**Kick-off: eight-rotor crop-spraying drone, 20 litres**

Our contract-spraying customers work small, wet and terraced fields that a tractor can't enter. They want a battery-driven, eight-rotor sprayer that two people can bring in a small truck. We plan 150 a year.

**Work**
- Carries 20 kg (20 L) of spray. A loaded flight lasts 0.12 h at no more than 6 kW.
- Empties the tank within one flight at 3 bar, and treats a strip at least 4 m wide.
- Take-off mass 55 kg at most.

**Size**
- Ready to fly: within 3.5 × 2 m, the room on a headland track.
- Packed: within 1.6 × 1.8 m, the truck's bed.

**Handling**
- Packing, refilling and changing the battery need no tools.
- A failed motor or its electronics is exchanged in the farmyard with hand tools, and the airframe stays together.

**Must accept**
- The packs our customers already own: 12 cells, 44.4 V, 22 Ah, 172 × 236 × 116 mm, 5.9 kg, with a handle on one end.

**Environment**
- Pesticide mist, dust and a daily hose-down: IP65.
- Fully loaded landings at 1 m/s on wet ground, without bending anything.

**Cost**
- Aim for a build cost of about €6,000. Tooling has to pay for itself at 150 a year.

**Who makes it**
We are a mid-sized machinery builder with machining, sheet-metal, tube and welding shops and some printers. Outside suppliers cover castings, forgings, extrusions, rubber, composites, every usual kind of plastics moulding, circuit boards and finishing.

---

## What 20 kg of liquid asks for

The mass budget is 25.9 kg dry with battery, so 45.9 kg at take-off. Frames tend to gain weight, so I size the lift for 49 kg: 480 N, or 60 N a rotor. For control I want 95 N a rotor at full speed, 760 N in all. That is still 1.4 times the weight at the 55 kg limit.

The pack holds 44.4 × 22 = 977 Wh. A flight of 0.12 h at 6 kW takes 720 Wh, 74% of it. Power is therefore tight, and disc area decides the layout.

## Eight rotors inside a headland track

| Layout | Result at the brief's limits |
|---|---|
| Ring of eight, 760 mm propellers | At 800 mm pitch it is at least 2,690 mm over the discs both ways; the track allows 2 m |
| Four coaxial pairs, same propellers | Half the disc area: up to 1.41 times the ideal hover power, against a 6 kW limit |
| **Two rows of four** | 3,160 × 1,610 mm over the discs; every rotor has its own air |

The rows also carry the spray line, with one nozzle under each motor. Pitch is 800 mm, which leaves 40 mm between neighbouring discs. The two rotors of a corner turn alike and adjacent corners turn opposite ways, so it steers as a quadcopter of pairs.

## One drive, eight times

Hover needs 2.2 N·m at 2,900 rpm and full thrust 3.5 N·m at 3,700. A 100 rpm/V motor gives 0.0955 N·m/A, so 38 A makes 3.6 N·m. Unloaded it turns at about 4,300 rpm, a little under 100 × 44.4. That allows direct drive with no reducer. The shaft runs in two 12 × 24 × 6 sealed bearings; the lower one takes the 95 N pull, under a tenth of its static rating.

Motor and speed controller sit on opposite faces of one seat, which drops into a milled mount on an O-ring. Four M4 screws beside the motor release it. A gap pad takes the transistors' heat into the seat.

The blades fold on steel bushes and rotation pulls them straight. A blade of about 87 g, centred 156 mm from the shaft, pulls 0.087 × 0.156 × 387² = 2.0 kN.

## A frame of 40 mm tube

Four diagonal arms run from the pod to the inner motors. A cross tube lies 50 mm lower in each row, and a node under each inner mount joins it to the boom.

All these tubes are 40 × 37 carbon. If the cross tubes carried nothing, an arm would take both rotors of its corner: 95 × (0.437 + 1.002) = 137 N·m at its outer clamp. That gives 90 MPa nominal across the key holes. Their edges see about three times that, or more if most fibres run lengthwise, to be checked against the laminate's strength. M3 key screws, and dowels in the booms' sleeves, enter jig-drilled holes and set each tube's angle.

## Folding the booms without tools

The outer rotor pulls 95 N at 680 mm from the hinge pin, 65 N·m. If the hinge lug took that alone over its 14 mm height, the edge load would be 4.6 kN, and wear would soon show as droop. So the pin only guides. A tongue on the fixed half and the boom's sleeve together form a 3° cone, and a hand-turned collar wedges both. Twelve turns of 1.5 mm draw it 18 mm back, clear of the tongue. It has 5 mm left to take up wear.

The booms swing in to 96° and 84° and lie side by side in strapped clips. With the inner propellers parked fore and aft, the packed size is about 1.4 × 1.61 m.

## Landing, tank and battery

Each side has one 22 × 2.5 tube bent into two legs and a skid, hung from the cross tubes. Sponge sleeves soften the touch. Bolted rails and cross bars carry the tank in two 8 mm straps, with the battery tray above it.

The filler stands 265 mm out to one side, clear of battery and pod. The battery slides in from the tail to two stops and is belted down.

## Spray line, cables and hoses

Eight 110-015 tips pass 0.6 L/min each at 3 bar, so 4.8 L/min: 20 L takes 4.2 minutes. One bought diaphragm pump feeds each row through 8 mm hose. Each nozzle rod hangs on a stub of hose and gives way to the crop. The fans are turned 20° to pass the legs.

Full thrust draws 308 A. Two 4 AWG leads, clamped inside the pod, bolt to a distribution board. Motor leads run inside the tubes. At each fold they lie coiled, 128 mm of lead for the 120 mm the fold takes, and end in a plug at which the boom comes off.

## Pieces: where tooling pays

The €6,000 aim and 150 a year decide this. Only the blades, 1,200 of each hand, earn injection moulds. Die-cast mounts would need a die and still have their bores machined, so metal is cut.

| Pieces | Material | Process and what it asks |
|---|---|---|
| Mounts, seats, nodes, clamps, hubs | 6061-T6 | Milled, anodised; cutter-sized inside corners |
| Motor base, bell, hinge halves, collar, rod heads | 6061-T6 | Turned, then drilled or milled |
| Shafts, pivot bushes | Stainless 303 | Turned |
| Blades | PA6-GF30 | Injection moulded; solid, with 0.9 mm edges; gated at the 9.1 mm eye and packed long against voids |
| Legs | 6061 tube | Bent soft, then aged; 50 mm bends |
| Straps, tray, pump plate | 5052-H32 | Laser cut, folded; 20 mm bends in the 8 mm straps |
| Pod plates, deck | Phenolic laminate | Routed |
| Pod cover and belly | ASA | Vacuum formed; 17° draft |
| Tank | HDPE | Rotationally moulded; generous radii |
| Clips, hangers, lead clamps | PA12 | Printed |
| Tubes, stators, bearings, pumps, nozzles, avionics | – | Bought |

## Building and servicing

1. Boards and arms go between the pod plates, then the inner mounts go on.
2. Each row is built on its cross tube and screwed up under the inner mounts, which are clamped only then, so nothing is forced.
3. Booms and outer mounts follow, then pod shells, legs, tray, pumps, tank and rods.
4. Drives, propellers and battery come last. Drives go in from above and come out the same way. Inner leads hang in loops for this; an outer mount is unplugged through its lid.

## Check against the brief

| Target | Verdict |
|---|---|
| 20 kg, 20 L | Met: nearly 21 L, spout and filler included |
| 0.12 h at 6 kW | To be tested: shaft power is 8 × 2.2 × 304 = 5.35 kW and pumps and electronics take 0.17 kW, so motor and controller must reach 92%, which few do; at 45.9 kg it is 4.85 kW and 83%. Short of that, a more efficient motor is needed |
| Tank emptied in one flight | To be tested: 4.2 min if each pump holds 2.4 L/min at 3 bar |
| Strip of 4 m | To be tested: 5.1 m by fan angle with the nozzles 1 m up, before downwash |
| 55 kg | Met: 45.9 kg by budget, 49 kg with the allowance |
| 3.5 × 2 m open | Met: 3.16 × 1.61 m |
| 1.6 × 1.8 m packed | Met: about 1.4 × 1.61 m; 25.9 / 2 = 13 kg a person |
| Customers' packs | Size met: 177 mm between the tray's lips for 172; buyer to confirm their connector and 308 A |
| No tools to pack, refill, change battery | Met: collars, screw cap, belts |
| Drive exchange | Met: hand tools, frame untouched |
| IP65 | To be tested |
| 1 m/s loaded landing | To be tested: legs estimated at 165 MPa on wet ground, against 240 at yield; tank straps at 122 MPa under the legs' load on ice, against 190 |
| €6,000 | Not costed; cut metal, few moulds and one drive design serve it, but machining and tooling must be priced before release |

The weak spots, all still open:

- **No spare rotor when full.** With an outer one stopped, balanced thrust is 95 + 95 + 127 + 127 = 444 N against 480 N, so it would come down on whoever is below. The flight controller is therefore set to stop the rotor opposite through the centre as well, and to land: the rest give 6 × 95 = 570 N, level but turning, which trials over empty ground must prove. The spin from the 2 × 80 × 2.2 / 60 = 5.9 N·m left over must be worked out first.
- **Blade neck.** At a neck 6.2 mm thick, half of 95 N at 218 mm, over 105 mm³, would be 99 MPa if centrifugal pull gives no relief. That is close to what moist PA6-GF30 bears, and a thrown blade can hurt someone. So the neck is 8.7 mm thick, 1.4 times as much, and the eye and the blade next to it grow alike: 99 / 1.4² = 51 MPa at the neck. The 2.0 kN pull adds about 10, and the moist fatigue strength must cover both. Spin and fatigue tests still come before flight.
- **Tank straps.** Treated as simple beams, straps of 3 mm would see about 130 MPa at a stud hole with the full tank at rest. 5052-H32 yields near 190 MPa, which would leave 0.46 g, and stopping from 1 m/s that gently takes 1² / (2 × 0.46 × 9.81) = 0.11 m, far more than 12 mm of sponge and the legs give. So the straps are 8 mm thick, for 0.5 kg more: 130 × (3 / 8)² = 18.3 MPa at rest. On ice a leg of 673 mm³ at 220 MPa, with its skid 185 mm out, carries 220 × 673 / 185 = 800 N. Four carry 6.7 times the weight, which puts 122 MPa in the straps. Wet ground holds the skids and may push harder. The straps yield at 190 / 18.3 = 10.4 times the weight, enough for a springy stop within 1² / (9.4 × 9.81) = 0.011 m; drop tests must show that sponge and legs give more.
- **Twist at the inner mounts.** If the cross tubes carried nothing, 95 × 0.566 = 54 N·m would twist each arm in its clamped socket. Four M3 screws at 2 kN hold about 2 × 0.15 × 8,000 × 0.02 = 48 N·m, so M4 must replace them unless the cross tubes are shown to help. A test must confirm the grip.
- **Battery plug.** 308 A on a 320 A rating is a thin margin. It takes a larger plug or a lower current limit, unless the heating is worked out and fits.
- **Ice.** The legs' estimate rises to 220 MPa, 8% under yield. A fuller sum, thinned bends included, must clear that, or the wall grows.
- **Slosh.** The tank has no baffle. Its effect on control when half full must be calculated, and a baffle moulded in if it is too great.
- **Fold collars.** Only friction stops a collar backing off in flight. A catch isn't in the model yet and has to be added.

design.py (build123d, millimetres) builds the pieces and their assembly, and ends with product, the parts list, where each made piece names the folder of its shop programs. Its other words: bodies: what moves as one, the first standing still; joins: how the copies of a body hold; joints: a tree, each at 0 in the pose drawn; stops: copies that meet at the end of a range; cables: drawn only; order: each copy with the way it comes from, and how far; show: about six seconds of the product at work; carries: the load of its use; yearly: how many are made in a year; spec: the ratings, loads, sizes and flows of such a product; drives: what moves each axis; tools: tool points with their payload; balances: it walks, flies, swims or balances. Part 1 of 4:

FILE: design.py
"""Eight-rotor, two-row crop spraying drone, 20 litres. x runs along the booms, the nose points to -y."""
from functools import cache
from math import acos, atan2, cos, degrees, hypot, radians, sin, sqrt, tan

from build123d import *


# ---------------------------------------------------------------- airframe
PITCH, ROW = 800, 425                       # between rotors along a row; from the middle to a row
BOOM_Z, ARM_RISE = 460, 50                  # the diagonal arms cross above the booms
ARM_Z = BOOM_Z + ARM_RISE
INNER_X, OUTER_X = PITCH / 2, 1.5 * PITCH
TUBE_D, TUBE_BORE = 40, 37                  # roll-wrapped carbon tube 40 x 37
SEAT_D = TUBE_D + 0.1                       # every seat for that tube
SLIT, LEAD_IN, PUSH_FIT = 1.5, 0.5, 0.04
KEY_AT, KEY_HOLE, KEY_SEAT = 24, 3.1, 6                     # a key screw enters a jig-drilled hole this far from a tube's end, and clocks it
CLEAR = {3: 3.4, 4: 4.5, 5: 5.5, 6: 6.6, 10: 10.2, 12: 12.5}      # clearance holes
THREAD_PITCH = {3: 0.5, 4: 0.7, 5: 0.8, 6: 1}
CORNERS = [(-1, -1), (1, -1), (-1, 1), (1, 1)]

# ---------------------------------------------------------------- motor mount and node
POT_D, POT_WALL, POT_FLOOR = 88, 2, 2.5
MOUNT_BOTTOM, MOUNT_TOP, WAIST_END = -24, 23, 54            # from the tube's axis; the mount is waisted between its pot and its ears
MOTOR_Z = MOUNT_TOP + POT_FLOOR
POT_R = POT_D / 2
POT_FILLET = 6.5
SOCKET_D, SOCKET_END, SLIT_FROM = 45, 84, 52
PAD_Y, EAR_Y, EAR_TOP, EAR_BOTTOM, EAR_SPOT = 29.5, 29, 5, -7, 6
EAR_SCREWS = [(x, y) for x in (60, 76) for y in (-25, 25)]
KEY_X, KEY_Z = POT_R + KEY_AT, SOCKET_D / 2 - 0.5
BOSS_D, BOSS_AT, BOSS_TOP = 9, 39.5, -14.5
SEAT_LUG_AT, SEAT_LUG_H = 48.5, 10                          # motor and controller lift out on their seat, after four screws beside the motor
ROOM_D, SPIGOT_PLAY, SPIGOT_BORE = POT_D - 2 * POT_WALL, 0.1, 79.4      # the seat's spigot stands in the bored room
SEAT_RING, GROOVE_D, GROOVE_W, GROOVE_Z = (80, 1.5), 81.7, 2, 19.7      # its O-ring is squeezed 23%
MOUNT_WAY, NODE_WAY, WAY_FROM = 28, 30, 33                  # cable ways
LEDGE_AT, LEDGE_D, LEDGE_Z = 25, 8, 17                      # seats of the speed controller
GASKET_T, GASKET_SET, GASKET_W, LAND_D = 1, 0.8, 3.5, 6.8   # the screws clamp on four lands, which set the gasket's squeeze
PLINTH_X, PLINTH, PLINTH_BOSS_D = -14, (12, 40), 31         # the seat comes down to the back of the transistors
HEAT_PAD, HEAT_GAP = (*PLINTH, 1), 0.8
PILOT_DEPTH, WELL_D, WELL_DEPTH, SCREW_WELL = 2.8, 18, 6.4, 8      # the pilot's hole is blind, so nothing that gets into the motor reaches the controller
LID_T = 2
NODE_BOTTOM, NODE_TOP, NODE_ROOM = -25, ARM_RISE + MOUNT_BOTTOM - GASKET_SET, 39


def polar(r, *angles):
    return [(r * cos(radians(a)), r * sin(radians(a))) for a in angles]


def four(x, y):
    return [(sx * x, sy * y) for sx, sy in CORNERS]


MOUNT_BOSSES = polar(BOSS_AT, 0, 90, 180, 270)
NODE_BOSSES = polar(BOSS_AT, 45, 135, 225, 315)
LEDGES = four(LEDGE_AT, LEDGE_AT)
SEAT_LUGS = polar(SEAT_LUG_AT, 55, 135, 225, 305)           # unevenly spaced, so that the seat fits one way only

# ---------------------------------------------------------------- motor, 8118 size
MOTOR_D, MOTOR_H, FOOT_D, FOOT_T = 88, 38, 70, 2
PILOT_D, PILOT_H = 28, 2.5
MOTOR_SCREWS = polar(20, 0, 90, 180, 270)                   # four M4 on a 40 mm circle
PHASE_HOLES, PHASE_HOLE_D, PHASE_LEAD = [(x, -27) for x in (-15, -8.5, -2)], 4.5, 3
PHASE_WAY, BULLET_H = 5.5, 8                                # every lead of the controller ends in a bullet plug, which passes the seat
LEAD_SLEEVE_L = 10                                          # a sleeve lines each phase lead's way through foot and seat
SHAFT_D, BEARING_D, BEARING_W = 12, 24, 6                   # ball bearing 6901-2RS
SHOULDER_D, SHOULDER_Z, STATOR_STOP_D = 48, 7.5, 35.6
TOWER_D, TOWER_H, TOWER_BORE = 34, 30, 22
STATOR_D, STATOR_Z, STATOR_H, SLOTS, POLES = 81, 10, 18, 24, 28
AIR_GAP, RING_BORE, RING_Z, RING_H = 0.5, 85.6, 8.5, 24.5   # cooling air enters under the ring
BELL_LIP_Z, BELL_ROOM_D, BELL_ROOF, BELL_BOSS_D, BELL_BOSS_Z, BELL_LAND_D = 30, 82.5, 35.5, 40, 31, 15.5
VENTS, VENT_D = polar(30.5, *range(0, 360, 45)), 18         # and leaves by the bell
HEAD_D, HEAD_Z, HEAD_TOP = 17, 36, 41
SHAFT_BORE, SHAFT_BORE_L = 8.5, 26                          # the shaft is hollow from its head
SHAFT_END, END_THREAD = 0.3 - PILOT_H, 10                   # an M5 screw clamps washer, inner rings, spacer and bell against the shaft's head
END_WASHER_T, END_HEAD = 3.3, 11.2
SPACER_Z, SPACER_L = BEARING_W - PILOT_H, TOWER_H + PILOT_H - 2 * BEARING_W      # as long as the base between its shoulders
ESC_SIZE, ESC_CORNER, ESC_T = 66, 14, 1.6
ESC_NOTCH, ESC_NOTCH_R = (-17.5, 2, 23.5), 2                # for the phase leads: from x, to x, and the y of its floor
ESC_PHASES, ESC_POWER, ESC_SIGNAL = [(-27, y) for y in (13.5, 0, -13.5)], [(22.5, 7), (22.5, -7)], (29, 0)
LEAD_HOLE = {"phase": 3, "power": 3.75, "battery": 6.5}     # for the spigots of the bullet sockets and of the battery's terminals

# ---------------------------------------------------------------- propeller, 30 inch
PROP_D, PIVOT = 760, 28
HUB_T, HUB_R, PAD_R, PAD_H = 4, 20, 11, 9
HUB_SCREWS = polar(15.5, 60, 120, 240, 300)                 # four M4 on a 31 mm circle
PIVOTS = [(PIVOT, 0), (-PIVOT, 0)]
WASHER_D, WASHER_T, ROOT_T, ROOT_HOLE = 20, 0.5, 9.1, 9.2
PIVOT_BUSH_D, PIVOT_HOLE, PIVOT_HEAD = 9, 6.1, 13.44        # the bolt clamps hub, bush and plate solid; the blade turns on the bush
DRAG_D, DRAG_T, DRAG_SET = 18, 1.5, 1.2                     # a squeezed rubber washer gives the blade its friction
ROOT_D, ROOT_FLAT_D, ROOT_RIM = 38, 26, 2.8                   # the eye is solid, and thins toward its rim
HUB_PLATE_T, HUB_PLATE_WAIST = 3, 16
BLADE_Z = PAD_H + WASHER_T + ROOT_T / 2
DRAG_Z = PAD_H + 2 * WASHER_T + ROOT_T
HUB_PLATE_Z = DRAG_Z + DRAG_SET
BLADE_EDGE, BLADE_SWING = 0.9, (-132, 138)                  # back and forward until it nears the other blade's eye
# from the pivot, leading edge, trailing edge, pitch angle, thickness, share of it above the chord
BLADE = [(6, 15, -15, 0, 7.8, 0.5), (20, 16, -18, 1, 8.7, 0.5), (42, 18, -25, 10, 8.1, 0.65), (70, 20, -36, 19, 6.7, 0.8),
         (105, 23, -43, 19, 5.2, 0.85), (160, 22, -40, 14, 4, 0.85), (230, 19, -33, 11, 3.4, 0.85),
         (295, 16, -26, 8, 2.8, 0.85), (335, 12, -21, 7, 2.2, 0.85), (PROP_D / 2 - PIVOT, 4, -15, 7, 1.6, 0.85)]
ROTOR_ANGLES = [95, 124, 67, 82, 69, 64, 115, 115]
ROTOR_HANDS = [1, 1, -1, -1, -1, -1, 1, 1]                  # 1 turns counter-clockwise, seen from above; a corner's two turn alike
# Each bell is balanced with its magnets to grade G 6.3, and a rotor's two blades are paired within 0.1 g.

# ---------------------------------------------------------------- folding joint; x from its pin, outward
HINGE_X, PIN_Y, PIN_HOLE, FOLD = 520, 31, 6, 96             # reamed H7 for a shoulder screw ISO 7379 6 x 25
PIN_D, PIN_THREAD, PIN_THREAD_L, LUG_BUSH_D = 5.98, 5, 9.5, 8      # the lug turns on a bronze bush
LUG_R, LUG_T, LUG_PLAY, SLOT_PLAY, FORK_H, FORK_FILLET = 6.5, 14, 0.2, 0.1, 25, 5.5
FORK_D, FORK_FLANGE_D, FORK_WAY, HINGE_WAY, HINGE_BLANK_D = 46, 48, 35, 33, 80
TONGUE_D, TONGUE_END, TONGUE_EDGE, WEDGE = 47.8, 38, -4, 3  # tongue and sleeve make one cone, on which the collar wedges all round
NOSE_D, NOSE_TIP_D, NOSE_FROM, NOSE_END = TUBE_D - 0.04, TUBE_D - 0.3, 16, TONGUE_END + 0.5
BED_R, BED_EDGE = 5, TONGUE_EDGE - 0.5                      # the tongue's bed in the sleeve's cone runs out round
COLLAR_D, COLLAR_FROM, COLLAR_TO, COLLAR_TAPER = 52, NOSE_FROM + 5, 80, 8      # 5 mm are left to take up play and wear
COLLAR_THREAD, COLLAR_PITCH, COLLAR_TURNS, COLLAR_CONE, COLLAR_PLAIN = 45, 1.5, 12, 40, 44      # M45 x 1.5
RELIEF_D, RELIEF_END = 42.8, 42
FLUTES, FLUTE_D, FLUTE_DEPTH, FLUTE_FROM = 16, 10, 0.8, 32
SLEEVE_STEP, SLEEVE_STOP, SLEEVE_END, SLEEVE_END_D = 27, 46, 92, 43
DOWEL_AT, DOWEL, DOWEL_HOLE = 40, (3, 4), 3.05              # two pins, this far from its end, clock the boom tube in the sleeve
BUSH_L, BUSH_CIRCLE = 10, 11                                # a slit bush seals the fork and grips the leads
BUSH_D, BUSH_GRIP, BUSH_SLIT = FORK_WAY + 1, 0.4, 0.5
BOOM_SOCKET_L, BOOM_FLANGE, BOOM_SET_X = 22, (37, 2), 11.5  # a socket seals the sleeve's mouth: its flange stops it, two set screws keep it
BOOM_PLUG_D, BOOM_PLUG_L = 30, 14                           # the plug stands out of the mouth, free to the hand when the boom is folded
BOOM_THREAD, BOOM_THREAD_L, BOOM_SET = 26, 8, (3, 4)
BOOM_PLUG_FACE = LUG_R - BOOM_FLANGE[1]
POWER_LEAD, SIGNAL_LEAD = 4.4, 2.4                          # fine-stranded, in silicone
COIL_TURN = 420                                             # 128 mm of each lead lie coiled between bush and plug; the fold takes 120
COIL = [(12.5, 35, 14, 35, 20), (15, 125, 24, 8, 0)]        # alike from both ends: radius, turn, distance, and the angles of climb and flare
BUSH_HOLES = [(POWER_LEAD, 210), (POWER_LEAD, 330), (SIGNAL_LEAD, 90)]
FORK_START, FORK_SHOULDER = INNER_X + POT_R - HINGE_X, INNER_X + SOCKET_END - HINGE_X
CLIP_X, CLIP_W, CLIP_WALL, CLIP_MOUTH, CLIP_ARM = 980, 16, 4.5, 34, 18      # it takes the near boom beside that boom's hose tie
CLIP_STRAP_W, CLIP_STRAP_T, RING_WALL = 10, 1.2, 3.5        # a hook-and-loop strap shuts its mouth for the road
CLIP_REACH = 2 * (ROW - PIN_Y) * sin(radians(FOLD - 90))    # between the two folded booms

# ---------------------------------------------------------------- spray line
HEAD_FLANGE_D, HEAD_FLANGE_T, HEAD_BODY_D, HEAD_L, STUD_D, STUD_L = 24, 3, 18, 41, 10, 11
PORT_Z, PORT_FACE, PORT_FLAT, PORT_THREAD, HEAD_BORE, NOZZLE_BORE = -32, 7, 14, 6, 6.5, 6
ROD_D, ROD_WALL, ROD_SEAT, ROD_PITCH = 14, 1.5, 10, 1       # M14 x 1 for the nozzle
ROD_L = {"outer": 112, "inner": 194}
# Each rod hangs on a stub of braided hose: it swings at under 20 Hz, far below the rotors' beat, and gives way to crop and ground
LINK_D, LINK_BORE, LINK_GRIP, LINK_FREE = 20, 13, 18, 16
LINK_GROOVE, EAR_CLIP_W, EAR_CLIP_T = (5, 14), 7, 0.6       # an ear clip presses the hose into a groove this far from each spigot's tip
HEAD_TIP = -HEAD_L - LINK_GRIP
FAN_TURN = 20                                               # each fan's inner edge points out of its row, past the legs
FITTING_L, HOSE_D, MAIN_HOSE_D = 20, 8, 12
BARB_D, BARB_BORE, BARB_GRIP = 10.5, 8, 12                  # for hose 12 x 8
TIE_X, INNER_TIE_X, TIE_DROP = 825, 290, 26
HANGER_AT, HANGER_W, HANGER_DROP, TEE_SCREWS, TEE_T = 325, 18, 34, [(-10, -11), (10, -11)], 16

# ---------------------------------------------------------------- pod; z from the arms' plane
ARM_START, ARM_L = 88, 434                                  # along the arm, from where it would cross x = 0
CLAMP_AT, CLAMP_T, CLAMP_W, CLAMP_H, CLAMP_BOLT, CLAMP_CORNER = (96, 129), 8, 58, 48, 24.5, 2
CLAMP_HOLE, PLATE_T, PLATE_INSET = 4.3, 2, 14
POD_HALF = [(50, -192), (91, -160), (135, -116), (121, -50), (121, 50), (135, 116), (91, 160), (50, 182)]
ARM_FACE = (sum(POD_HALF[5]) - (ROW - INNER_X)) / sqrt(2)   # where an arm leaves the pod
POD_RIM = POD_HALF + [(-x, y) for x, y in POD_HALF[::-1]]
COVER_H, BELLY_H, SHELL_T, SHELL_DRAFT, SHELL_CORNER, SHELL_EDGE = 34, 37, 2.4, 17, 10, 4
SHELL_SHEET = 3                                             # before it is drawn
SEAM, SEAL_T, SEAL_W, COVER_WASHER_T, WASHER_SET = 2, 3, 4, 1.5, 1.15
DOME_Y, DOME_D, DOME_H, DOME_DRAFT = 116, 104, 10, 45
ARM_SEAL_D, ARM_SEAL_AT, ARM_SEAL_L, NOTCH_D = 45, 145, 18, 43.4
STANDOFFS, STANDOFF_D, STANDOFF_END_D, STANDOFF_THREAD = [(-98, 0), (98, 0), (-34, -162), (34, -162), (-62, 146), (62, 146)], 8, 5.9, 8
GROMMETS, GROMMET_HOLE, GROMMET_BORE = [(-72, 0), (0, -122), (72, 0)], 24, 20
PDB_SIZE, PDB_T, PDB_CORNER, PDB_HOLES, PDB_LIFT = (124, 96), 2.4, 4, four(32, 24), 6
TERMINAL_X, TERMINAL_Y, PDB_PLUG_X, PDB_PLUG_Y = 14, -38, 51, (9, 27)
PDB_INPUT = [(-TERMINAL_X, TERMINAL_Y), (TERMINAL_X, TERMINAL_Y)]      # the battery's leads are bolted on, beside the deck
TERMINAL_D, TERMINAL_H, TERMINAL_THREAD = 14, 11, 9
PALM_T, BARREL_D, BARREL = 2.5, 9.2, (11, 25)               # their lugs pass the grommet's hole one by one
BATTERY_LEAD, BATTERY_WAY, LEAD_GRIP = 9, 32, 0.8
LEAD_CLAMP, LEAD_CLAMP_Y, LEAD_CLAMP_SCREWS = (54, 10, 8), -84, [(-22, 0), (22, 0)]      # two halves on posts take the leads' pull
PUMP_LEADS = [(4, 4, -3), (4, 4, 3), (SIGNAL_LEAD, -1, -6), (SIGNAL_LEAD, -1, 6), (SIGNAL_LEAD, -4, -2), (SIGNAL_LEAD, -4, 2)]      # diameter, and place in the grommet
SENSOR_LEADS, BATTERY_LEADS = [(3.5, -2, -3), (3.5, -2, 4), (SIGNAL_LEAD, 3, 0), (3.5, 3, 6)], [(BATTERY_LEAD, x, 0) for x in (-5.2, 5.2)]
PDB_PUMPS, PDB_AVIONICS = [(16, 40), (31, 40)], (0, 40)
WINDOW_R = 15
DECK_SIZE, DECK_LIFT = (76, 60), 16
WINDOWS = [((0, 0), 150, 100), ((0, -112), 64, 70)]         # in the upper plate
LOWER_WINDOW = (48, 96)                                     # under the distribution board
CONTROLLER, POWER_MODULE, RECEIVER, DATA_LINK = (62, 42, 15), (50, 40, 16), (46, 36, 12), (56, 40, 14)
SOCKET_PITCH, SOCKET_DEPTH = 7.5, 4
POWER_MODULE_Y, RECEIVER_Y, DATA_LINK_Y, GNSS_D, GNSS_H = 76, -158, 132, 56, 11
BREATHER, BREATHER_THREAD = (0, -70), 12                    # a membrane under the belly keeps the barometer at the outside air's pressure
RADIO_ANTENNAS, LINK_ANTENNA = [(-99, 40), (99, 40)], (40, 152)
ANTENNAS, ANTENNA_THREAD, ANTENNA_STUD, COAX_WAY, COAX = RADIO_ANTENNAS + [LINK_ANTENNA], 6, 8, 10, 1.8

# ---------------------------------------------------------------- landing gear and tank frame
# In a loaded landing at 1 m/s a leg takes 165 MPa on wet ground and 220 on ice, a rail 135, a rail clamp 110 N m.
LEG_X, SKID_X, KNEE_Z, LEG_D, LEG_WALL, LEG_BEND = 160, 345, 295, 22, 2.5, 50
SKID_PAD_D, SKID_PAD_L, SKID_PAD_Y = 46, 100, 320           # sponge rubber sleeves cushion the landing and keep the skids from sliding apart
LEG_CLAMP_W, LEG_CLAMP_D, LEG_CLAMP_FOOT, LEG_CLAMP_FILLET = 26, 47, 27, 4.5
PINCH_Y, PINCH_END, PINCH_H, PINCH_SEAT = 28.5, 34, 14, 8
PLUG_D, PLUG_L, PLUG_BOLT = LEG_D - 2 * LEG_WALL - 0.2, 30, 17
LEG_TOP = BOOM_Z - LEG_CLAMP_FOOT
BAR, BAR_WALL, BAR_L, CRUSH_D = 20, 1.5, 350, 9             # square tube of the cross bars; a sleeve round each bolt keeps it from crushing
BAR_TOP, RAIL_H = 309, 30                                   # the rails are tube 20 x 30, on edge
RAIL_Z, RAIL_TOP, CRUSH_L, RAIL_CRUSH_L = BAR_TOP + RAIL_H / 2, BAR_TOP + RAIL_H, BAR - BAR_WALL, RAIL_H - BAR_WALL
# A slit sleeve with two screws grips the leg and stands on the start of its knee; its tenon is bolted into the rail
RAIL_CLAMP_D, RAIL_CLAMP_H, RAIL_CLAMP_END, RAIL_CLAMP_FILLET = 30, 40, 24, 5.5
TENON, TENON_H, TENON_END = BAR - 2 * BAR_WALL - 0.2, RAIL_H - 2 * BAR_WALL - 0.2, 60
RAIL_PINCH_Y, RAIL_PINCH_Z, RAIL_BOLT_Y = 19.5, [z - TENON_H / 2 for z in (8, RAIL_CLAMP_H - 8)], 50
TENON_WINDOW_Y, TENON_WINDOW_D = 32, 20
SHEET_T, STRAP_T, SHEET_R, STRAP_R = 2, 8, 3, 20            # the straps bear the full tank in a landing, at 6.7 times its weight
TANK_L, TANK_W, TANK_BOTTOM, TANK_TOP, TANK_R, TANK_WALL = 390, 330, 120, 294, 25, 3
DECK_PAD, SUMP, SUMP_DEPTH, TANK_EDGE, TANK_BLEND = (136, 136), (148, 256), 14, 6, 3
FILLER_X, FILLER_D, FILLER_FROM, FILLER_TOP, SPOUT, SPOUT_FOOT = -265, 136, 276, 314, (124, 116), (-122, 167)
NECK_D, NECK_TOP, NECK_HOLE, NECK_PITCH, CAP_D = 90, 334, 80, 4, 102
OUTLET, LEVEL, SUMP_HOLE = (22, -10), (-30, -30), 20
SUMP_BOSS_D, SUMP_BOSS_H, SUMP_THREAD, SUMP_PITCH = 32, 8, 16, 1.5      # outlet and switch screw into spin-welded bosses
BAR_Y = TANK_W / 2 + STRAP_T + BAR / 2
STRAP_X, STRAP_W, STRAP_BOLT_Z = 88, 25, BAR_TOP - BAR / 2
STRAP_STUDS = (152, 236, 256)
FLOOR_Y, FLOOR_STUDS = -80, (-40, 40)                       # under one strap hangs the tank's tap, under the other the height radar
TRAY_BOLT_X, TRAY_LIP, TRAY_PLAY, TRAY_NOSE_W, TRAY_TAIL_W, TRAY_TAIL = 45, 20, 2.5, 108, 140, 215
STOP_X, STOP_H = (57, 82), 26                               # two lips stop the battery at the nose
FLARE_L, FLARE_ANGLE, FLARE_FROM = 20, 30, 7                # the side lips flare at the tail
TRAY_WINDOWS = [((0, -82), 100, 44), ((0, 0), 68, 100), ((0, 82), 100, 44), ((0, TRAY_TAIL), 100, 46)]
BATTERY, BATTERY_R, BELT_Y, BELT_W, BELT_T = (172, 236, 116), 8, 85, 25, 1.5
CUSHION, TANK_FOAM, FOAM_SET = (10, 325, 5), (20, 110, 8), 5.5      # the battery slides on two strips, over the bolts' heads; foam lies on the tank
BATTERY_CUSHIONS, TANK_FOAMS = [(-62, 50), (62, 50)], [(-48, 0), (48, 0)]
BATTERY_Z = BAR_TOP + SHEET_T + CUSHION[2]
TRAY_W = BATTERY[0] + 2 * (TRAY_PLAY + SHEET_T)
PLUG_AT = (BATTERY[0] / 2, -40, BATTERY_Z + 48)
PUMP_FACE, PUMP_PLATE_W, PUMP_PLATE_FROM, PUMP_BOLT_Y = 204, 200, 148, 55
PUMP_SHELF_W, PUMP_RIB, PUMP_RIB_TOP, PUMP_FOAM_Z = 188, 14, 292, 174      # the plate's edges are folded, and its foot leans on the tank by a foam strip
PUMP, PUMP_Y, PUMP_Z, PUMP_FEET = (52, 76, 123), 52, 130, [(y, z) for y in (-32, 32) for z in (18, 70)]
PUMP_INLET, PUMP_OUTLET, PUMP_PORT_Y, METER_L = BARB_D, 6.5, 14, 44
FRONT_TEE, FRONT_BLEED = (181, -76), (181, -16)             # each pump's line has a bleed valve
RADAR, RADAR_Z, RADAR_SCREWS, RADAR_BAR_H = (80, 32, 58), 168, four(30, 19), 24
RADAR_WINDOW = (46, 38)                                     # in the bar, behind the radar
FRONT = -TANK_W / 2 - STRAP_T                               # the straps' front face


# ================================================================ features used by many pieces
DOWN, UP = (0, 0, -1), (0, 0, 1)
LOW = (Align.CENTER, Align.CENTER, Align.MIN)


def peg(at, along, d, length, mode=Mode.ADD):
    with Locations(Plane(origin=at, z_dir=along)):
        Cylinder(d / 2, length, align=LOW, mode=mode)


def hole(at, along, d, depth):
    peg(at, along, d, depth, Mode.SUBTRACT)


def holes(points, z, d, depth, along=DOWN):
    for x, y in points:
        hole((x, y, z), along, d, depth)


def blind_threads(points, z, d, depth, along=DOWN):
    """Tapped holes, drilled three pitches deeper than the thread."""
    holes(points, z, d, depth, along)
    holes(points, z, d - THREAD_PITCH[d], depth + 3 * THREAD_PITCH[d], along)


def block(x, y, z, mode=Mode.ADD):
    with Locations((min(x), min(y), min(z))):
        Box(abs(x[1] - x[0]), abs(y[1] - y[0]), abs(z[1] - z[0]), align=(Align.MIN,) * 3, mode=mode)


def lead_in(at, along, d):
    with Locations(Plane(origin=at, z_dir=along)):
        Cone(d / 2 + LEAD_IN, d / 2, LEAD_IN, align=LOW, mode=Mode.SUBTRACT)


def half_section(profile, axis=Axis.Z):
    """The section of a turned piece, from (diameter, place along the axis)."""
    with BuildSketch(Plane.XZ if axis == Axis.Z else Plane.XY) as section:
        with BuildLine():
            Polyline([(d / 2, z) if axis == Axis.Z else (z, d / 2) for d, z in profile], close=True)
        make_face()
    return section.sketch


def turned(outside, inside=None):
    """Outside and inside both run up the axis; without an inside the piece is solid."""
    return outside + (inside[::-1] if inside else [(0, outside[-1][1]), (0, outside[0][1])])


def nose(r, x, y):
    """What joins a circle about the origin to a flat face at x, y to each side, by tangents."""
    (tx, ty), = polar(r, degrees(atan2(y, x) + acos(r / hypot(x, y))))
    return [(0, 0), (tx, -ty), (x, -y), (x, y), (tx, ty)]


def on_circle(sketch, r):
    return [v for v in sketch.vertices() if abs(hypot(v.X, v.Y) - r) < 1e-4]


def thread(male, d, pitch, start, end):
    return {"male": male, "d": d, "pitch": pitch, "from": start, "to": end}


def make_tube(d, bore, length):
    with BuildPart() as tube:
        Cylinder(d / 2, length, align=LOW)
        hole((0, 0, 0), UP, bore, length)
    return tube.part


def make_carbon_tube(length, *keys):
    """Cut to length and drilled across in one jig, so that its holes lie in one plane."""
    with BuildPart() as tube:
        add(make_tube(TUBE_D, TUBE_BORE, length))
        for z in keys:
            hole((-TUBE_D / 2, 0, z), (1, 0, 0), KEY_HOLE, TUBE_D)
    return tube.part


def make_pad(size):
    with BuildPart() as pad:
        Box(*size, align=LOW)
    return pad.part


# ================================================================ motor mount, node and their lids
def node_outline():
    with BuildSketch() as outline:
        Circle(POT_R)
        for turn in (0, 180):
            Polygon(*nose(POT_R, POT_R, PAD_Y), align=None, rotation=turn)
    return outline.sketch


WAIST_X = sqrt((POT_R + POT_FILLET) ** 2 - PAD_Y ** 2)


def mount_waist():
    """The two hollows between a mount's pot and its ears."""
    with BuildSketch() as waist:
        with Locations(*[((WAIST_X + WAIST_END - POT_FILLET) / 2, side * PAD_Y) for side in (-1, 1)]):
            SlotCenterToCenter(WAIST_END - POT_FILLET - WAIST_X, 2 * POT_FILLET)
    return waist.sketch


def mount_outline():
    with BuildSketch() as outline:
        Circle(POT_R)
        Polygon((0, 0), (WAIST_X, -PAD_Y), (POT_R, -PAD_Y), (POT_R, PAD_Y), (WAIST_X, PAD_Y), align=None)
        add(mount_waist(), mode=Mode.SUBTRACT)
    return outline.sketch


def seat_outline():
    """The pot's circle, with four lugs blended into it."""
    reach, blend = POT_R + POT_FILLET, BOSS_D / 2 + POT_FILLET
    spread = degrees(acos((SEAT_LUG_AT ** 2 + reach ** 2 - blend ** 2) / (2 * SEAT_LUG_AT * reach)))
    before, after = polar(reach, -spread, spread)
    with BuildSketch() as lug:
        Polygon((0, 0), before, (SEAT_LUG_AT, 0), after, align=None)
        with Locations(before, after):
            Circle(POT_FILLET, mode=Mode.SUBTRACT)
        with Locations((SEAT_LUG_AT, 0)):
            Circle(BOSS_D / 2)
    with BuildSketch() as outline:
        Circle(POT_R)
        for x, y in SEAT_LUGS:
            add(lug.sketch, rotation=degrees(atan2(y, x)))
    return outline.sketch


def pot_room(bosses, half_length=None, r=ROOM_D / 2):
    """The round room inside, with bosses blended into its wall."""
    with BuildSketch() as room:
        Circle(r)
        for x, y in bosses:
            at, reach, blend = hypot(x, y), r - POT_FILLET, BOSS_D / 2 + POT_FILLET
            spread = degrees(acos((at ** 2 + reach ** 2 - blend ** 2) / (2 * at * reach)))
            with BuildSketch(mode=Mode.PRIVATE) as boss:
                Polygon((at, 0), *polar(reach, -spread), *polar(POT_D, -spread, spread), *polar(reach, spread), align=None)
                with Locations(*polar(reach, -spread, spread)):
                    Circle(POT_FILLET, mode=Mode.SUBTRACT)
                with Locations((at, 0)):
                    Circle(BOSS_D / 2)
            add(boss.sketch, rotation=degrees(atan2(y, x)), mode=Mode.SUBTRACT)
        if half_length:
            Rectangle(2 * half_length, POT_D, mode=Mode.INTERSECT)
            fillet([v for v in room.vertices() if abs(abs(v.X) - half_length) < 1e-4 and abs(v.Y) > 1], POT_FILLET)
    return room.sketch


def socket_section():
    with BuildSketch() as section:
        Circle(SOCKET_D / 2)
        with Locations((0, (EAR_TOP + EAR_BOTTOM) / 2)):
            Rectangle(2 * EAR_Y, EAR_TOP - EAR_BOTTOM)
        fillet([v for v in on_circle(section, SOCKET_D / 2) if abs(v.Y) > 1], POT_FILLET)
    return section.sketch


def tube_socket(side, way):
    """A socket for the 40 mm tube, slit on both sides and drawn shut by four M3 screws, with a key screw on top."""
    inward = (-side, 0, 0)
    extrude(Plane.YZ.offset(side * POT_R) * socket_section(), SOCKET_END - POT_R, dir=(side, 0, 0))
    hole((side * SOCKET_END, 0, 0), inward, SEAT_D, SOCKET_END - POT_R)
    lead_in((side * SOCKET_END, 0, 0), inward, SEAT_D)
    hole((side * POT_R, 0, 0), inward, way, POT_R - WAY_FROM)
    block((side * SLIT_FROM, side * SOCKET_END), (-POT_R, POT_R), (-SLIT / 2, SLIT / 2), Mode.SUBTRACT)
    screws = [(side * x, y) for x, y in EAR_SCREWS]
    holes(screws, EAR_TOP, EAR_SPOT, SOCKET_D / 2, UP)
    holes(screws, EAR_TOP, CLEAR[3], EAR_TOP)
    holes(screws, 0, 3, SOCKET_D / 2)
    hole((side * KEY_X, 0, KEY_Z), UP, KEY_SEAT, 1)
    hole((side * KEY_X, 0, KEY_Z), DOWN, 3, KEY_Z)


def roof_room():
    """The room above the controller: what the ledges, the plinth and the boss under the motor leave."""
    back, front, end = PLINTH_X - PLINTH[0] / 2, PLINTH_X + PLINTH[0] / 2, PLINTH[1] / 2
    blend = BOSS_D / 2 + POT_FILLET
    beside = back - POT_FILLET, LEDGE_AT - sqrt(blend ** 2 - (back - POT_FILLET + LEDGE_AT) ** 2)
    beyond = sqrt(blend ** 2 - (end + POT_FILLET - LEDGE_AT) ** 2) - LEDGE_AT, end + POT_FILLET
    with BuildSketch() as web:
        Polygon((-LEDGE_AT, LEDGE_AT), beside, (back, beside[1]), (beyond[0], end), beyond, align=None)
        with Locations(beside, beyond):
            Circle(POT_FILLET, mode=Mode.SUBTRACT)
        mirror(about=Plane.XZ)
    with BuildSketch() as room:
        add(pot_room(LEDGES, r=SPIGOT_BORE / 2))
        add(web.sketch, mode=Mode.SUBTRACT)
        with Locations((PLINTH_X, 0)):
            Rectangle(*PLINTH, mode=Mode.SUBTRACT)
        Circle(PLINTH_BOSS_D / 2, mode=Mode.SUBTRACT)
        Polygon(*nose(PLINTH_BOSS_D / 2, -front, end), align=None, rotation=180, mode=Mode.SUBTRACT)
    return room.sketch


PLINTH_Z = LEDGE_Z + HEAT_GAP


def make_motor_mount():
    """Open at both ends: the motor's seat closes it above, a lid or a node below."""
    with BuildPart() as mount:
        extrude(Plane.XY.offset(MOUNT_BOTTOM) * mount_outline(), MOUNT_TOP - MOUNT_BOTTOM, dir=UP)
        extrude(Plane.XY.offset(MOUNT_TOP) * seat_outline(), SEAT_LUG_H, dir=DOWN)
        extrude(Plane.XY.offset(MOUNT_BOTTOM) * pot_room(MOUNT_BOSSES), BOSS_TOP - MOUNT_BOTTOM, dir=UP, mode=Mode.SUBTRACT)
        hole((0, 0, MOUNT_TOP), DOWN, ROOM_D, MOUNT_TOP - BOSS_TOP)
        lead_in((0, 0, MOUNT_TOP), DOWN, ROOM_D)
        tube_socket(1, MOUNT_WAY)
        extrude(mount_waist(), SOCKET_D / 2, both=True, mode=Mode.SUBTRACT)
        holes(SEAT_LUGS, MOUNT_TOP, 4, SEAT_LUG_H)
        for x, y in MOUNT_BOSSES:
            peg((x, y, MOUNT_BOTTOM), DOWN, LAND_D, GASKET_SET)
        holes(MOUNT_BOSSES, BOSS_TOP, 4, BOSS_TOP - MOUNT_BOTTOM + GASKET_SET)
    return mount.part


SPIGOT_D = ROOM_D - SPIGOT_PLAY


def make_motor_seat():
    """It carries the motor above and the controller below; z as in the mount."""
    spigot = [(SPIGOT_D - 2 * LEAD_IN, PLINTH_Z), (SPIGOT_D, PLINTH_Z + LEAD_IN), (SPIGOT_D, GROOVE_Z), (GROOVE_D, GROOVE_Z),
              (GROOVE_D, GROOVE_Z + GROOVE_W), (SPIGOT_D, GROOVE_Z + GROOVE_W), (SPIGOT_D, MOUNT_TOP)]
    with BuildPart() as seat:
        extrude(Plane.XY.offset(MOUNT_TOP) * seat_outline(), POT_FLOOR, dir=UP)
        revolve(half_section(turned(spigot)), Axis.Z)
        extrude(Plane.XY.offset(PLINTH_Z) * roof_room(), MOUNT_TOP - PLINTH_Z, dir=UP, mode=Mode.SUBTRACT)
        for x, y in LEDGES:
            peg((x, y, PLINTH_Z), DOWN, LEDGE_D, HEAT_GAP)
        hole((0, 0, MOTOR_Z), DOWN, PILOT_D, PILOT_DEPTH)
        hole((0, 0, MOTOR_Z), DOWN, WELL_D, WELL_DEPTH)
        holes(MOTOR_SCREWS + SEAT_LUGS, MOTOR_Z, CLEAR[4], POT_FLOOR)
        holes(MOTOR_SCREWS, MOUNT_TOP, SCREW_WELL, MOUNT_TOP - PLINTH_Z)
        holes(PHASE_HOLES, MOTOR_Z, PHASE_WAY, MOTOR_Z - PLINTH_Z)
        holes(LEDGES, MOTOR_Z, 3, MOTOR_Z - LEDGE_Z)
    return seat.part


def make_seat_ring():
    """As stretched on to its groove."""
    with BuildPart() as ring:
        Torus((GROOVE_D + ROOM_D) / 4, SEAT_RING[1] / 2)
    return ring.part


def make_node():
    floor = NODE_BOTTOM + POT_FLOOR
    with BuildPart() as node:
        extrude(Plane.XY.offset(NODE_BOTTOM) * node_outline(), NODE_TOP - NODE_BOTTOM, dir=UP)
        extrude(Plane.XY.offset(floor) * pot_room(NODE_BOSSES, NODE_ROOM), NODE_TOP - floor, dir=UP, mode=Mode.SUBTRACT)
        for side in (1, -1):
            tube_socket(side, NODE_WAY)
        holes(NODE_BOSSES, NODE_TOP, CLEAR[4], NODE_TOP - NODE_BOTTOM)
        hole((0, 0, floor), DOWN, CLEAR[STUD_D], POT_FLOOR)
    return node.part


def make_mount_lid():
    with BuildPart() as lid:
        Cylinder(POT_R, LID_T, align=LOW)
        holes(MOUNT_BOSSES, LID_T, CLEAR[4], LID_T)
        hole((0, 0, LID_T), DOWN, CLEAR[STUD_D], LID_T)
    return lid.part


def make_mount_gasket():
    with BuildPart() as gasket:
        with BuildSketch():
            Circle(POT_R)
            Circle(POT_R - GASKET_W, mode=Mode.SUBTRACT)
            with Locations(*MOUNT_BOSSES):
                Circle(BOSS_D / 2 + 1)
            Circle(POT_R, mode=Mode.INTERSECT)
        extrude(amount=GASKET_T)
        holes(MOUNT_BOSSES, GASKET_T, LAND_D + 0.2, GASKET_T)
    return gasket.part


def make_speed_controller():
    left, right, floor = ESC_NOTCH
    with BuildPart() as board:
        with BuildSketch() as outline:
            RectangleRounded(ESC_SIZE, ESC_SIZE, ESC_CORNER)
            with Locations((left, floor)):
                Rectangle(right - left, ESC_SIZE, align=(Align.MIN, Align.MIN), mode=Mode.SUBTRACT)
            fillet([v for v in outline.vertices() if abs(v.Y - floor) < 1e-4], ESC_NOTCH_R)
        extrude(amount=ESC_T)
        holes(LEDGES, ESC_T, 3.2, ESC_T)
        holes(ESC_PHASES, ESC_T, LEAD_HOLE["phase"], ESC_T)
        holes(ESC_POWER, ESC_T, LEAD_HOLE["power"], ESC_T)
    return board.part


# ================================================================ motor; z from its foot
C = LEAD_IN
BASE_OUTSIDE = [(PILOT_D - 0.05 - 2 * C, -PILOT_H), (PILOT_D - 0.05, C - PILOT_H), (PILOT_D - 0.05, 0), (FOOT_D, 0), (FOOT_D, FOOT_T),
                (SHOULDER_D, FOOT_T), (SHOULDER_D, SHOULDER_Z), (STATOR_STOP_D, SHOULDER_Z), (STATOR_STOP_D, STATOR_Z),
                (TOWER_D - 0.05, STATOR_Z), (TOWER_D - 0.05, TOWER_H - C), (TOWER_D - 0.05 - 2 * C, TOWER_H)]
BEARING_SEAT, JOURNAL = BEARING_D - 0.01, SHAFT_D - 0.01    # K7 and g5: the shaft slides in, and the inner rings are clamped
BASE_INSIDE = [(BEARING_SEAT + 0.6, -PILOT_H), (BEARING_SEAT, 0.3 - PILOT_H), (BEARING_SEAT, BEARING_W - PILOT_H), (TOWER_BORE, BEARING_W - PILOT_H),
               (TOWER_BORE, TOWER_H - BEARING_W), (BEARING_SEAT, TOWER_H - BEARING_W), (BEARING_SEAT, TOWER_H - C), (BEARING_SEAT + 2 * C, TOWER_H)]
BELL_OUTSIDE = [(RING_BORE - 0.05 - 0.6, BELL_LIP_Z), (RING_BORE - 0.05, BELL_LIP_Z + 0.3), (RING_BORE - 0.05, RING_Z + RING_H),
                (MOTOR_D, RING_Z + RING_H), (MOTOR_D, MOTOR_H - 1.5), (MOTOR_D - 3, MOTOR_H)]
SHAFT_SEAT = SHAFT_D + 0.03                                 # pressed into the bell, which the end screw clamps square against the head
BELL_INSIDE = [(SHAFT_D, BELL_LIP_Z), (SHAFT_D, HEAD_Z - C), (SHAFT_D + 2 * C, HEAD_Z), (HEAD_D + 0.5, HEAD_Z), (HEAD_D + 0.5, MOTOR_H)]
SHAFT_OUTSIDE = [(SHAFT_D - 2 * C, SHAFT_END), (JOURNAL, SHAFT_END + C), (JOURNAL, BELL_LIP_Z), (SHAFT_SEAT, BELL_LIP_Z + C), (SHAFT_SEAT, HEAD_Z),
                 (HEAD_D, HEAD_Z), (HEAD_D, HEAD_TOP - C), (HEAD_D - 2 * C, HEAD_TOP)]


def make_motor_base():
    with BuildPart() as base:
        revolve(half_section(turned(BASE_OUTSIDE, BASE_INSIDE)), Axis.Z)
        holes(MOTOR_SCREWS, SHOULDER_Z, 4, SHOULDER_Z)
        holes(PHASE_HOLES, FOOT_T, PHASE_HOLE_D, FOOT_T)
    return base.part


def make_motor_bell():
    with BuildPart() as bell:
        revolve(half_section(turned(BELL_OUTSIDE, BELL_INSIDE)), Axis.Z)
        for inner, top in ((BELL_BOSS_D, BELL_ROOF), (BELL_LAND_D, BELL_BOSS_Z)):
            revolve(half_section([(inner, BELL_LIP_Z), (BELL_ROOM_D, BELL_LIP_Z), (BELL_ROOM_D, top), (inner, top)]), Axis.Z, mode=Mode.SUBTRACT)
        holes(HUB_SCREWS, MOTOR_H, 4, MOTOR_H - BELL_BOSS_Z)
        holes(VENTS, MOTOR_H, VENT_D, MOTOR_H - BELL_ROOF)
    return bell.part


def make_motor_shaft():
    with BuildPart() as shaft:
        revolve(half_section(turned(SHAFT_OUTSIDE)), Axis.Z)
        blind_threads([(0, 0)], SHAFT_END, 5, END_THREAD, UP)
        hole((0, 0, HEAD_TOP), DOWN, SHAFT_BORE, SHAFT_BORE_L)
    return shaft.part


def make_bearing_spacer():
    return make_tube(BELL_LAND_D, SHAFT_D + 0.1, SPACER_L)


END_WASHER_INSIDE = [(END_HEAD, 0), (CLEAR[5], (END_HEAD - CLEAR[5]) / 2), (CLEAR[5], END_WASHER_T)]


def make_shaft_washer():
    with BuildPart() as washer:
        revolve(half_section(turned([(BELL_LAND_D, 0), (BELL_LAND_D, END_WASHER_T)], END_WASHER_INSIDE)), Axis.Z)
    return washer.part


def make_flux_ring():
    return make_tube(MOTOR_D, RING_BORE, RING_H)


YOKE_D, TOOTH_W, COIL_W, COIL_END, COIL_R = 54, 3.4, 6.6, 3, (28, 38.5)


def make_stator_core():
    with BuildPart() as core:
        with BuildSketch(Plane.XY.offset(STATOR_Z)):
            Circle(YOKE_D / 2)
            Circle(TOWER_D / 2, mode=Mode.SUBTRACT)
            with PolarLocations(0, SLOTS):
                Rectangle(STATOR_D / 2 - 1, TOOTH_W, align=(Align.MIN, Align.CENTER))
            with PolarLocations(STATOR_D / 2 - 0.9, SLOTS):
                Rectangle(1.4, 8)
            Circle(TOWER_D / 2, mode=Mode.SUBTRACT)
            with PolarLocations(20.5, 4):
                Circle(2.5, mode=Mode.SUBTRACT)
        extrude(amount=STATOR_H)
    return core.part


def make_stator_winding():
    with BuildPart() as winding:
        with PolarLocations(sum(COIL_R) / 2, SLOTS), Locations((0, 0, STATOR_Z + STATOR_H / 2)):
            Box(COIL_R[1] - COIL_R[0], COIL_W, STATOR_H + 2 * COIL_END)
            Box(COIL_R[1] - COIL_R[0], TOOTH_W, STATOR_H, mode=Mode.SUBTRACT)
        low = STATOR_Z - COIL_END - 1
        revolve(half_section([(51, low), (65, low), (65, low + 2), (51, low + 2)]), Axis.Z)        # the phases' links
    return winding.part


def make_magnet_set():
    inner, outer = STATOR_D + 2 * AIR_GAP, RING_BORE - 0.05
    with BuildPart() as magnets:
        revolve(half_section([(inner, STATOR_Z - 1.5), (outer, STATOR_Z - 1.5), (outer, STATOR_Z + STATOR_H), (inner, STATOR_Z + STATOR_H)]), Axis.Z)
        with PolarLocations(inner / 2, POLES), Locations((0, 0, STATOR_Z)):
            Box(6, 1.6, STATOR_H, align=LOW, mode=Mode.SUBTRACT)
    return magnets.part


# ================================================================ propeller; z from the motor's top
def make_hub():
    with BuildPart() as hub:
        with BuildSketch():
            Circle(HUB_R)
            with Locations(*PIVOTS):
                Circle(PAD_R)
            lean = degrees(acos((HUB_R - PAD_R) / PIVOT))
            (ax, ay), (bx, by) = polar(HUB_R, lean) + polar(PAD_R, lean)
            flank = [(PIVOT + bx, by), (ax, ay), (-ax, ay), (-PIVOT - bx, by)]
            Polygon(*flank, *[(-x, -y) for x, y in flank], align=None)
        extrude(amount=HUB_T)
        for x, y in PIVOTS:
            peg((x, y, 0), UP, 2 * PAD_R, PAD_H)
        holes(PIVOTS, PAD_H, PIVOT_HOLE, PAD_H)
        with Locations(*PIVOTS):
            Cone(PIVOT_HEAD / 2, PIVOT_HOLE / 2, (PIVOT_HEAD - PIVOT_HOLE) / 2, align=LOW, mode=Mode.SUBTRACT)
        holes(HUB_SCREWS, HUB_T, CLEAR[4], HUB_T)
        hole((0, 0, HUB_T), DOWN, HEAD_D + 0.1, HUB_T)
    return hub.part


def make_hub_plate():
    with BuildPart() as plate:
        with BuildSketch() as outline:
            Rectangle(2 * PIVOT, HUB_PLATE_WAIST)
            with Locations(*PIVOTS):
                Circle(PAD_R)
            fillet([v for v in outline.vertices() if abs(abs(v.Y) - HUB_PLATE_WAIST / 2) < 1e-4], 8)
        extrude(amount=HUB_PLATE_T)
        holes(PIVOTS, HUB_PLATE_T, PIVOT_HOLE, HUB_PLATE_T)
    return plate.part


def make_pivot_bush():
    return make_tube(PIVOT_BUSH_D, PIVOT_HOLE, HUB_PLATE_Z - PAD_H)


def aerofoil(x, lead, trail, angle, thick, above):
    """A section across the blade, curved above and below, with a small land at both edges."""
    shape = [(0, 0), (0.04, 0.4), (0.13, 0.8), (0.32, 1), (0.55, 0.84), (0.8, 0.43), (1, 0)]
    sides = [[Vector(x, y := lead + (trail - lead) * s, y * tan(radians(angle)) + way * (BLADE_EDGE / 2 + share * (thick - BLADE_EDGE) * t)) for s, t in shape]
             for way, share in ((1, above), (-1, 1 - above))]
    upper, lower = sides[0], sides[1][::-1]
    steps = [s for s, _ in shape]
    return Face(Wire([Edge.make_spline(upper, parameters=steps), Edge.make_line(upper[-1], lower[0]),
                      Edge.make_spline(lower, parameters=[1 - s for s in steps[::-1]]), Edge.make_line(lower[-1], upper[0])]))


@cache
def make_blade_ccw():
    half = [(ROOT_D, 0), (ROOT_D - 0.1, ROOT_RIM / 2), (ROOT_FLAT_D, ROOT_T / 2)]
    with BuildPart() as blade:
        loft([aerofoil(*row) for row in BLADE])
        revolve(half_section(turned([(d, -z) for d, z in half[:0:-1]] + half)), Axis.Z)
        hole((0, 0, ROOT_T / 2), DOWN, ROOT_HOLE, ROOT_T)
    return blade.part


def make_blade_cw():
    with BuildPart() as blade:
        mirror(make_blade_ccw(), Plane.XZ)
    return blade.part


# ================================================================ folding joint; x from the pin, which stands at +y
def cone(x):
    """The wedge's diameter and place."""
    return TONGUE_D - 2 * (x - NOSE_FROM) * tan(radians(WEDGE)), x


FORK_OUTSIDE = [(TUBE_D - 2 * C, FORK_START), (TUBE_D, FORK_START + C), (TUBE_D, FORK_SHOULDER), (FORK_D, FORK_SHOULDER), (FORK_D, -LUG_R),
                (HINGE_BLANK_D, -LUG_R), (HINGE_BLANK_D, LUG_R), (TONGUE_D, LUG_R), cone(NOSE_FROM), cone(TONGUE_END - C), (cone(TONGUE_END)[0] - 2 * C, TONGUE_END)]
FORK_INSIDE = [(FORK_WAY, FORK_START), (FORK_WAY, FORK_SHOULDER + 3), (TUBE_D, FORK_SHOULDER + 3), (TUBE_D, TONGUE_END - C), (TUBE_D + 2 * C, TONGUE_END)]
SLEEVE_OUTSIDE = [cone(NOSE_FROM), cone(NOSE_END), (RELIEF_D, NOSE_END), (RELIEF_D, RELIEF_END), (COLLAR_THREAD, RELIEF_END),
                  (COLLAR_THREAD, COLLAR_TO - 1), (SLEEVE_END_D, COLLAR_TO), (SLEEVE_END_D, SLEEVE_END)]
SLEEVE_INSIDE = [(HINGE_WAY + 4 * C, LUG_R), (HINGE_WAY, LUG_R + 2 * C), (HINGE_WAY, SLEEVE_STEP), (FORK_WAY, SLEEVE_STEP), (FORK_WAY, SLEEVE_STOP),
                 (SEAT_D, SLEEVE_STOP), (SEAT_D, SLEEVE_END - C), (SEAT_D + 2 * C, SLEEVE_END)]

COLLAR_OUTSIDE = [(COLLAR_D - 2 * C, COLLAR_FROM), (COLLAR_D, COLLAR_FROM + C), (COLLAR_D, COLLAR_TO - COLLAR_TAPER), (COLLAR_D - 4, COLLAR_TO)]
COLLAR_INSIDE = [(cone(COLLAR_FROM)[0] + 2 * C, COLLAR_FROM), cone(COLLAR_FROM + C), cone(COLLAR_CONE), (cone(COLLAR_CONE)[0], COLLAR_PLAIN), (COLLAR_THREAD, COLLAR_PLAIN), (COLLAR_THREAD, COLLAR_TO)]
FLUTE_CENTRES = polar(COLLAR_D / 2 - FLUTE_DEPTH + FLUTE_D / 2, *[k * 360 / FLUTES for k in range(FLUTES)])
HEEL = -LUG_R * (1 + cos(radians(FOLD))) / sin(radians(FOLD))       # meets the floor of the fork when folded


def make_hinge_fork():
    far = HINGE_BLANK_D
    with BuildPart() as fork:
        revolve(half_section(turned(FORK_OUTSIDE, FORK_INSIDE), Axis.X), Axis.X)
        with BuildSketch(Plane.YZ.offset(FORK_START)) as flange:
            Circle(FORK_FLANGE_D / 2)
            Rectangle(PIN_Y, FORK_H, align=(Align.MIN, Align.CENTER))
            fillet([v for v in on_circle(flange, FORK_FLANGE_D / 2) if abs(v.Y) > 1], FORK_FILLET)
        extrude(amount=TONGUE_END - FORK_START, mode=Mode.INTERSECT)
        peg((0, PIN_Y, -FORK_H / 2), UP, 2 * LUG_R, FORK_H)
        block((LUG_R, far), (TONGUE_EDGE, far), (-far, far), Mode.SUBTRACT)
        block((-far, far), (PIN_Y - LUG_R, far), (-(LUG_T + SLOT_PLAY) / 2, (LUG_T + SLOT_PLAY) / 2), Mode.SUBTRACT)
        hole((0, PIN_Y, FORK_H / 2), DOWN, PIN_HOLE, FORK_H)
        hole((FORK_START + KEY_AT, 0, TUBE_D / 2), DOWN, KEY_HOLE, TUBE_D)
    return fork.part


def lug_outline():
    r = LUG_R - LUG_PLAY
    (tx, ty), = polar(r, degrees(atan2(LUG_R, HEEL) + acos(r / hypot(HEEL, LUG_R))))
    with BuildSketch() as outline:
        with Locations((0, PIN_Y)):
            Circle(r)
            Polygon((0, -r), (LUG_R, -r), (LUG_R, LUG_R), (HEEL, LUG_R), (tx, ty), align=None)
    return outline.sketch


BED_PATH_R = NOSE_D / 2 + BED_R
BED_ANGLE = degrees(acos(BED_EDGE / BED_PATH_R))


def make_hinge_sleeve():
    with BuildPart() as sleeve:
        revolve(half_section(turned([(NOSE_TIP_D, LUG_R), (NOSE_TIP_D, NOSE_FROM)] + SLEEVE_OUTSIDE, SLEEVE_INSIDE), Axis.X), Axis.X)
        with BuildSketch(Plane.YZ.offset(NOSE_FROM)):
            with BuildLine() as bed:
                CenterArc((0, 0), BED_PATH_R, BED_ANGLE, 360 - 2 * BED_ANGLE)
            SlotArc(bed.edge(), 2 * BED_R)
        extrude(amount=NOSE_END - NOSE_FROM, mode=Mode.SUBTRACT)
        with BuildSketch(Plane.YZ.offset(LUG_R)):
            Polygon(*nose(NOSE_TIP_D / 2, PIN_Y + LUG_R, LUG_T / 2 + 4), align=None)
            Circle(HINGE_WAY / 2 + 4 * C, mode=Mode.SUBTRACT)
        extrude(amount=NOSE_FROM - LUG_R)
        extrude(lug_outline(), LUG_T / 2, both=True)
        hole((0, PIN_Y, LUG_T / 2), DOWN, LUG_BUSH_D, LUG_T)
        hole((SLEEVE_STOP + DOWEL_AT, 0, SLEEVE_END_D / 2), DOWN, DOWEL_HOLE, SLEEVE_END_D)
        hole((BOOM_SET_X, 0, SLEEVE_END_D / 2), DOWN, BOOM_SET[0], SLEEVE_END_D)
    return sleeve.part


def make_hinge_pin():
    """Shoulder screw ISO 7379: ears and bush bear on its ground shoulder, and its nut can't pinch the fork."""
    with BuildPart() as pin:
        peg((0, 0, 0), UP, 10, 4.5)
        peg((0, 0, 0), DOWN, PIN_D, FORK_H)
        peg((0, 0, -FORK_H), DOWN, PIN_THREAD, PIN_THREAD_L)
        key_socket(4.5, 3, 2.5)
    return pin.part


BOOM_SET_TOP = NOSE_TIP_D / 2 - 0.3                         # the set screws lie under the nose's face


def make_boom_socket():
    """z from its face, out along the boom."""
    # Its pins and its O-ring are left off
    with BuildPart() as socket:
        peg((0, 0, 0), UP, *BOOM_FLANGE)
        peg((0, 0, 0), UP, HINGE_WAY - 0.1, BOOM_SOCKET_L)
        hole((0, 0, 0), UP, BOOM_THREAD, BOOM_THREAD_L + 2)
        for side in (-1, 1):
            hole((0, side * (BOOM_SET_TOP - BOOM_SET[1]), BOOM_SET_X - BOOM_PLUG_FACE), (0, side, 0), BOOM_SET[0] + 0.1, BOOM_SET[1])
    return socket.part


def make_boom_plug():
    """z from the socket's face."""
    # The keyed insert and the fluted coupling ring that turns on it are drawn as one
    with BuildPart() as plug:
        peg((0, 0, 0), DOWN, BOOM_PLUG_D, BOOM_PLUG_L)
        peg((0, 0, 0), UP, BOOM_THREAD, BOOM_THREAD_L)
        holes(polar(BOOM_PLUG_D / 2 + 1, *range(0, 360, 30)), -3, 4, BOOM_PLUG_L)
    return plug.part


def make_lock_collar():
    with BuildPart() as collar:
        revolve(half_section(turned(COLLAR_OUTSIDE, COLLAR_INSIDE), Axis.X), Axis.X)
        for y, z in FLUTE_CENTRES:
            hole((FLUTE_FROM, y, z), (1, 0, 0), FLUTE_D, COLLAR_TO - FLUTE_FROM)
    return collar.part


def make_cable_bush():
    """Slit from each hole, so that the leads are laid in with their plugs on; the bore squeezes the slits shut."""
    with BuildPart() as bush:
        with BuildSketch():
            Circle(BUSH_D / 2)
            for d, angle in BUSH_HOLES:
                with PolarLocations(BUSH_CIRCLE, 1, angle):
                    Circle((d - BUSH_GRIP) / 2, mode=Mode.SUBTRACT)
                    Rectangle(BUSH_D / 2, BUSH_SLIT, align=(Align.MIN, Align.CENTER), mode=Mode.SUBTRACT)
        extrude(amount=BUSH_L)
    return bush.part


PINCH_RING_SCREW, PINCH_RING_EARS = TUBE_D / 2 + RING_WALL + 3.5, 12


def pinch_ring(width):
    """A slit ring for the 40 mm tube, which runs along x, with ears on top for an M3 screw."""
    block((-width / 2, width / 2), (-PINCH_RING_EARS / 2, PINCH_RING_EARS / 2), (0, PINCH_RING_SCREW + 4.5))
    peg((-width / 2, 0, 0), (1, 0, 0), TUBE_D + 2 * RING_WALL, width)
    hole((-width / 2, 0, 0), (1, 0, 0), TUBE_D + 0.2, width)
    block((-width, width), (-1, 1), (0, TUBE_D), Mode.SUBTRACT)
    hole((0, -PINCH_RING_EARS / 2, PINCH_RING_SCREW), (0, 1, 0), CLEAR[3], PINCH_RING_EARS)


JAW_R = TUBE_D / 2 + CLIP_WALL


def make_stowage_clip():
    with BuildPart() as clip:
        with BuildSketch(Plane.YZ.offset(-CLIP_W / 2)):
            Rectangle(CLIP_REACH, CLIP_ARM, align=(Align.MIN, Align.CENTER))
            with Locations((CLIP_REACH, 0)):
                Circle(JAW_R)
                Circle(TUBE_D / 2, mode=Mode.SUBTRACT)
                Polygon((0, -CLIP_MOUTH / 2), (9, -CLIP_MOUTH / 2), (JAW_R, -JAW_R), (JAW_R, JAW_R), (9, CLIP_MOUTH / 2), (0, CLIP_MOUTH / 2), align=None, mode=Mode.SUBTRACT)
        extrude(amount=CLIP_W)
        with BuildSketch(Plane.YZ), Locations((CLIP_REACH, 0)):
            Circle(JAW_R + CLIP_STRAP_T + 0.8)
            Circle(JAW_R, mode=Mode.SUBTRACT)
        extrude(amount=CLIP_STRAP_W / 2 + 0.5, both=True, mode=Mode.SUBTRACT)      # the strap's slot
        pinch_ring(CLIP_W)
    return clip.part


def make_clip_strap():
    """It runs through the clip's arm, round the jaws and across the mouth."""
    with BuildPart() as strap:
        with BuildSketch(Plane.YZ):
            for grow, mode in ((CLIP_STRAP_T, Mode.ADD), (0, Mode.SUBTRACT)):
                with BuildSketch(mode=mode), Locations((CLIP_REACH, 0)):
                    Circle(JAW_R + grow)
                    with Locations((TUBE_D / 2 + grow, 0)):
                        Rectangle(JAW_R, 2 * JAW_R, align=(Align.MIN, Align.CENTER), mode=Mode.SUBTRACT)
        extrude(amount=CLIP_STRAP_W / 2, both=True)
    return strap.part


def make_valve_hanger():
    with BuildPart() as hanger:
        block((-16, 16), (-6, 6), (-HANGER_DROP, 8 - HANGER_DROP))
        block((-HANGER_W / 2, HANGER_W / 2), (-6, 6), (-HANGER_DROP, 0))
        pinch_ring(HANGER_W)
        holes([(x, 0) for x, _ in TEE_SCREWS], -HANGER_DROP, 2.3, 11, UP)
    return hanger.part
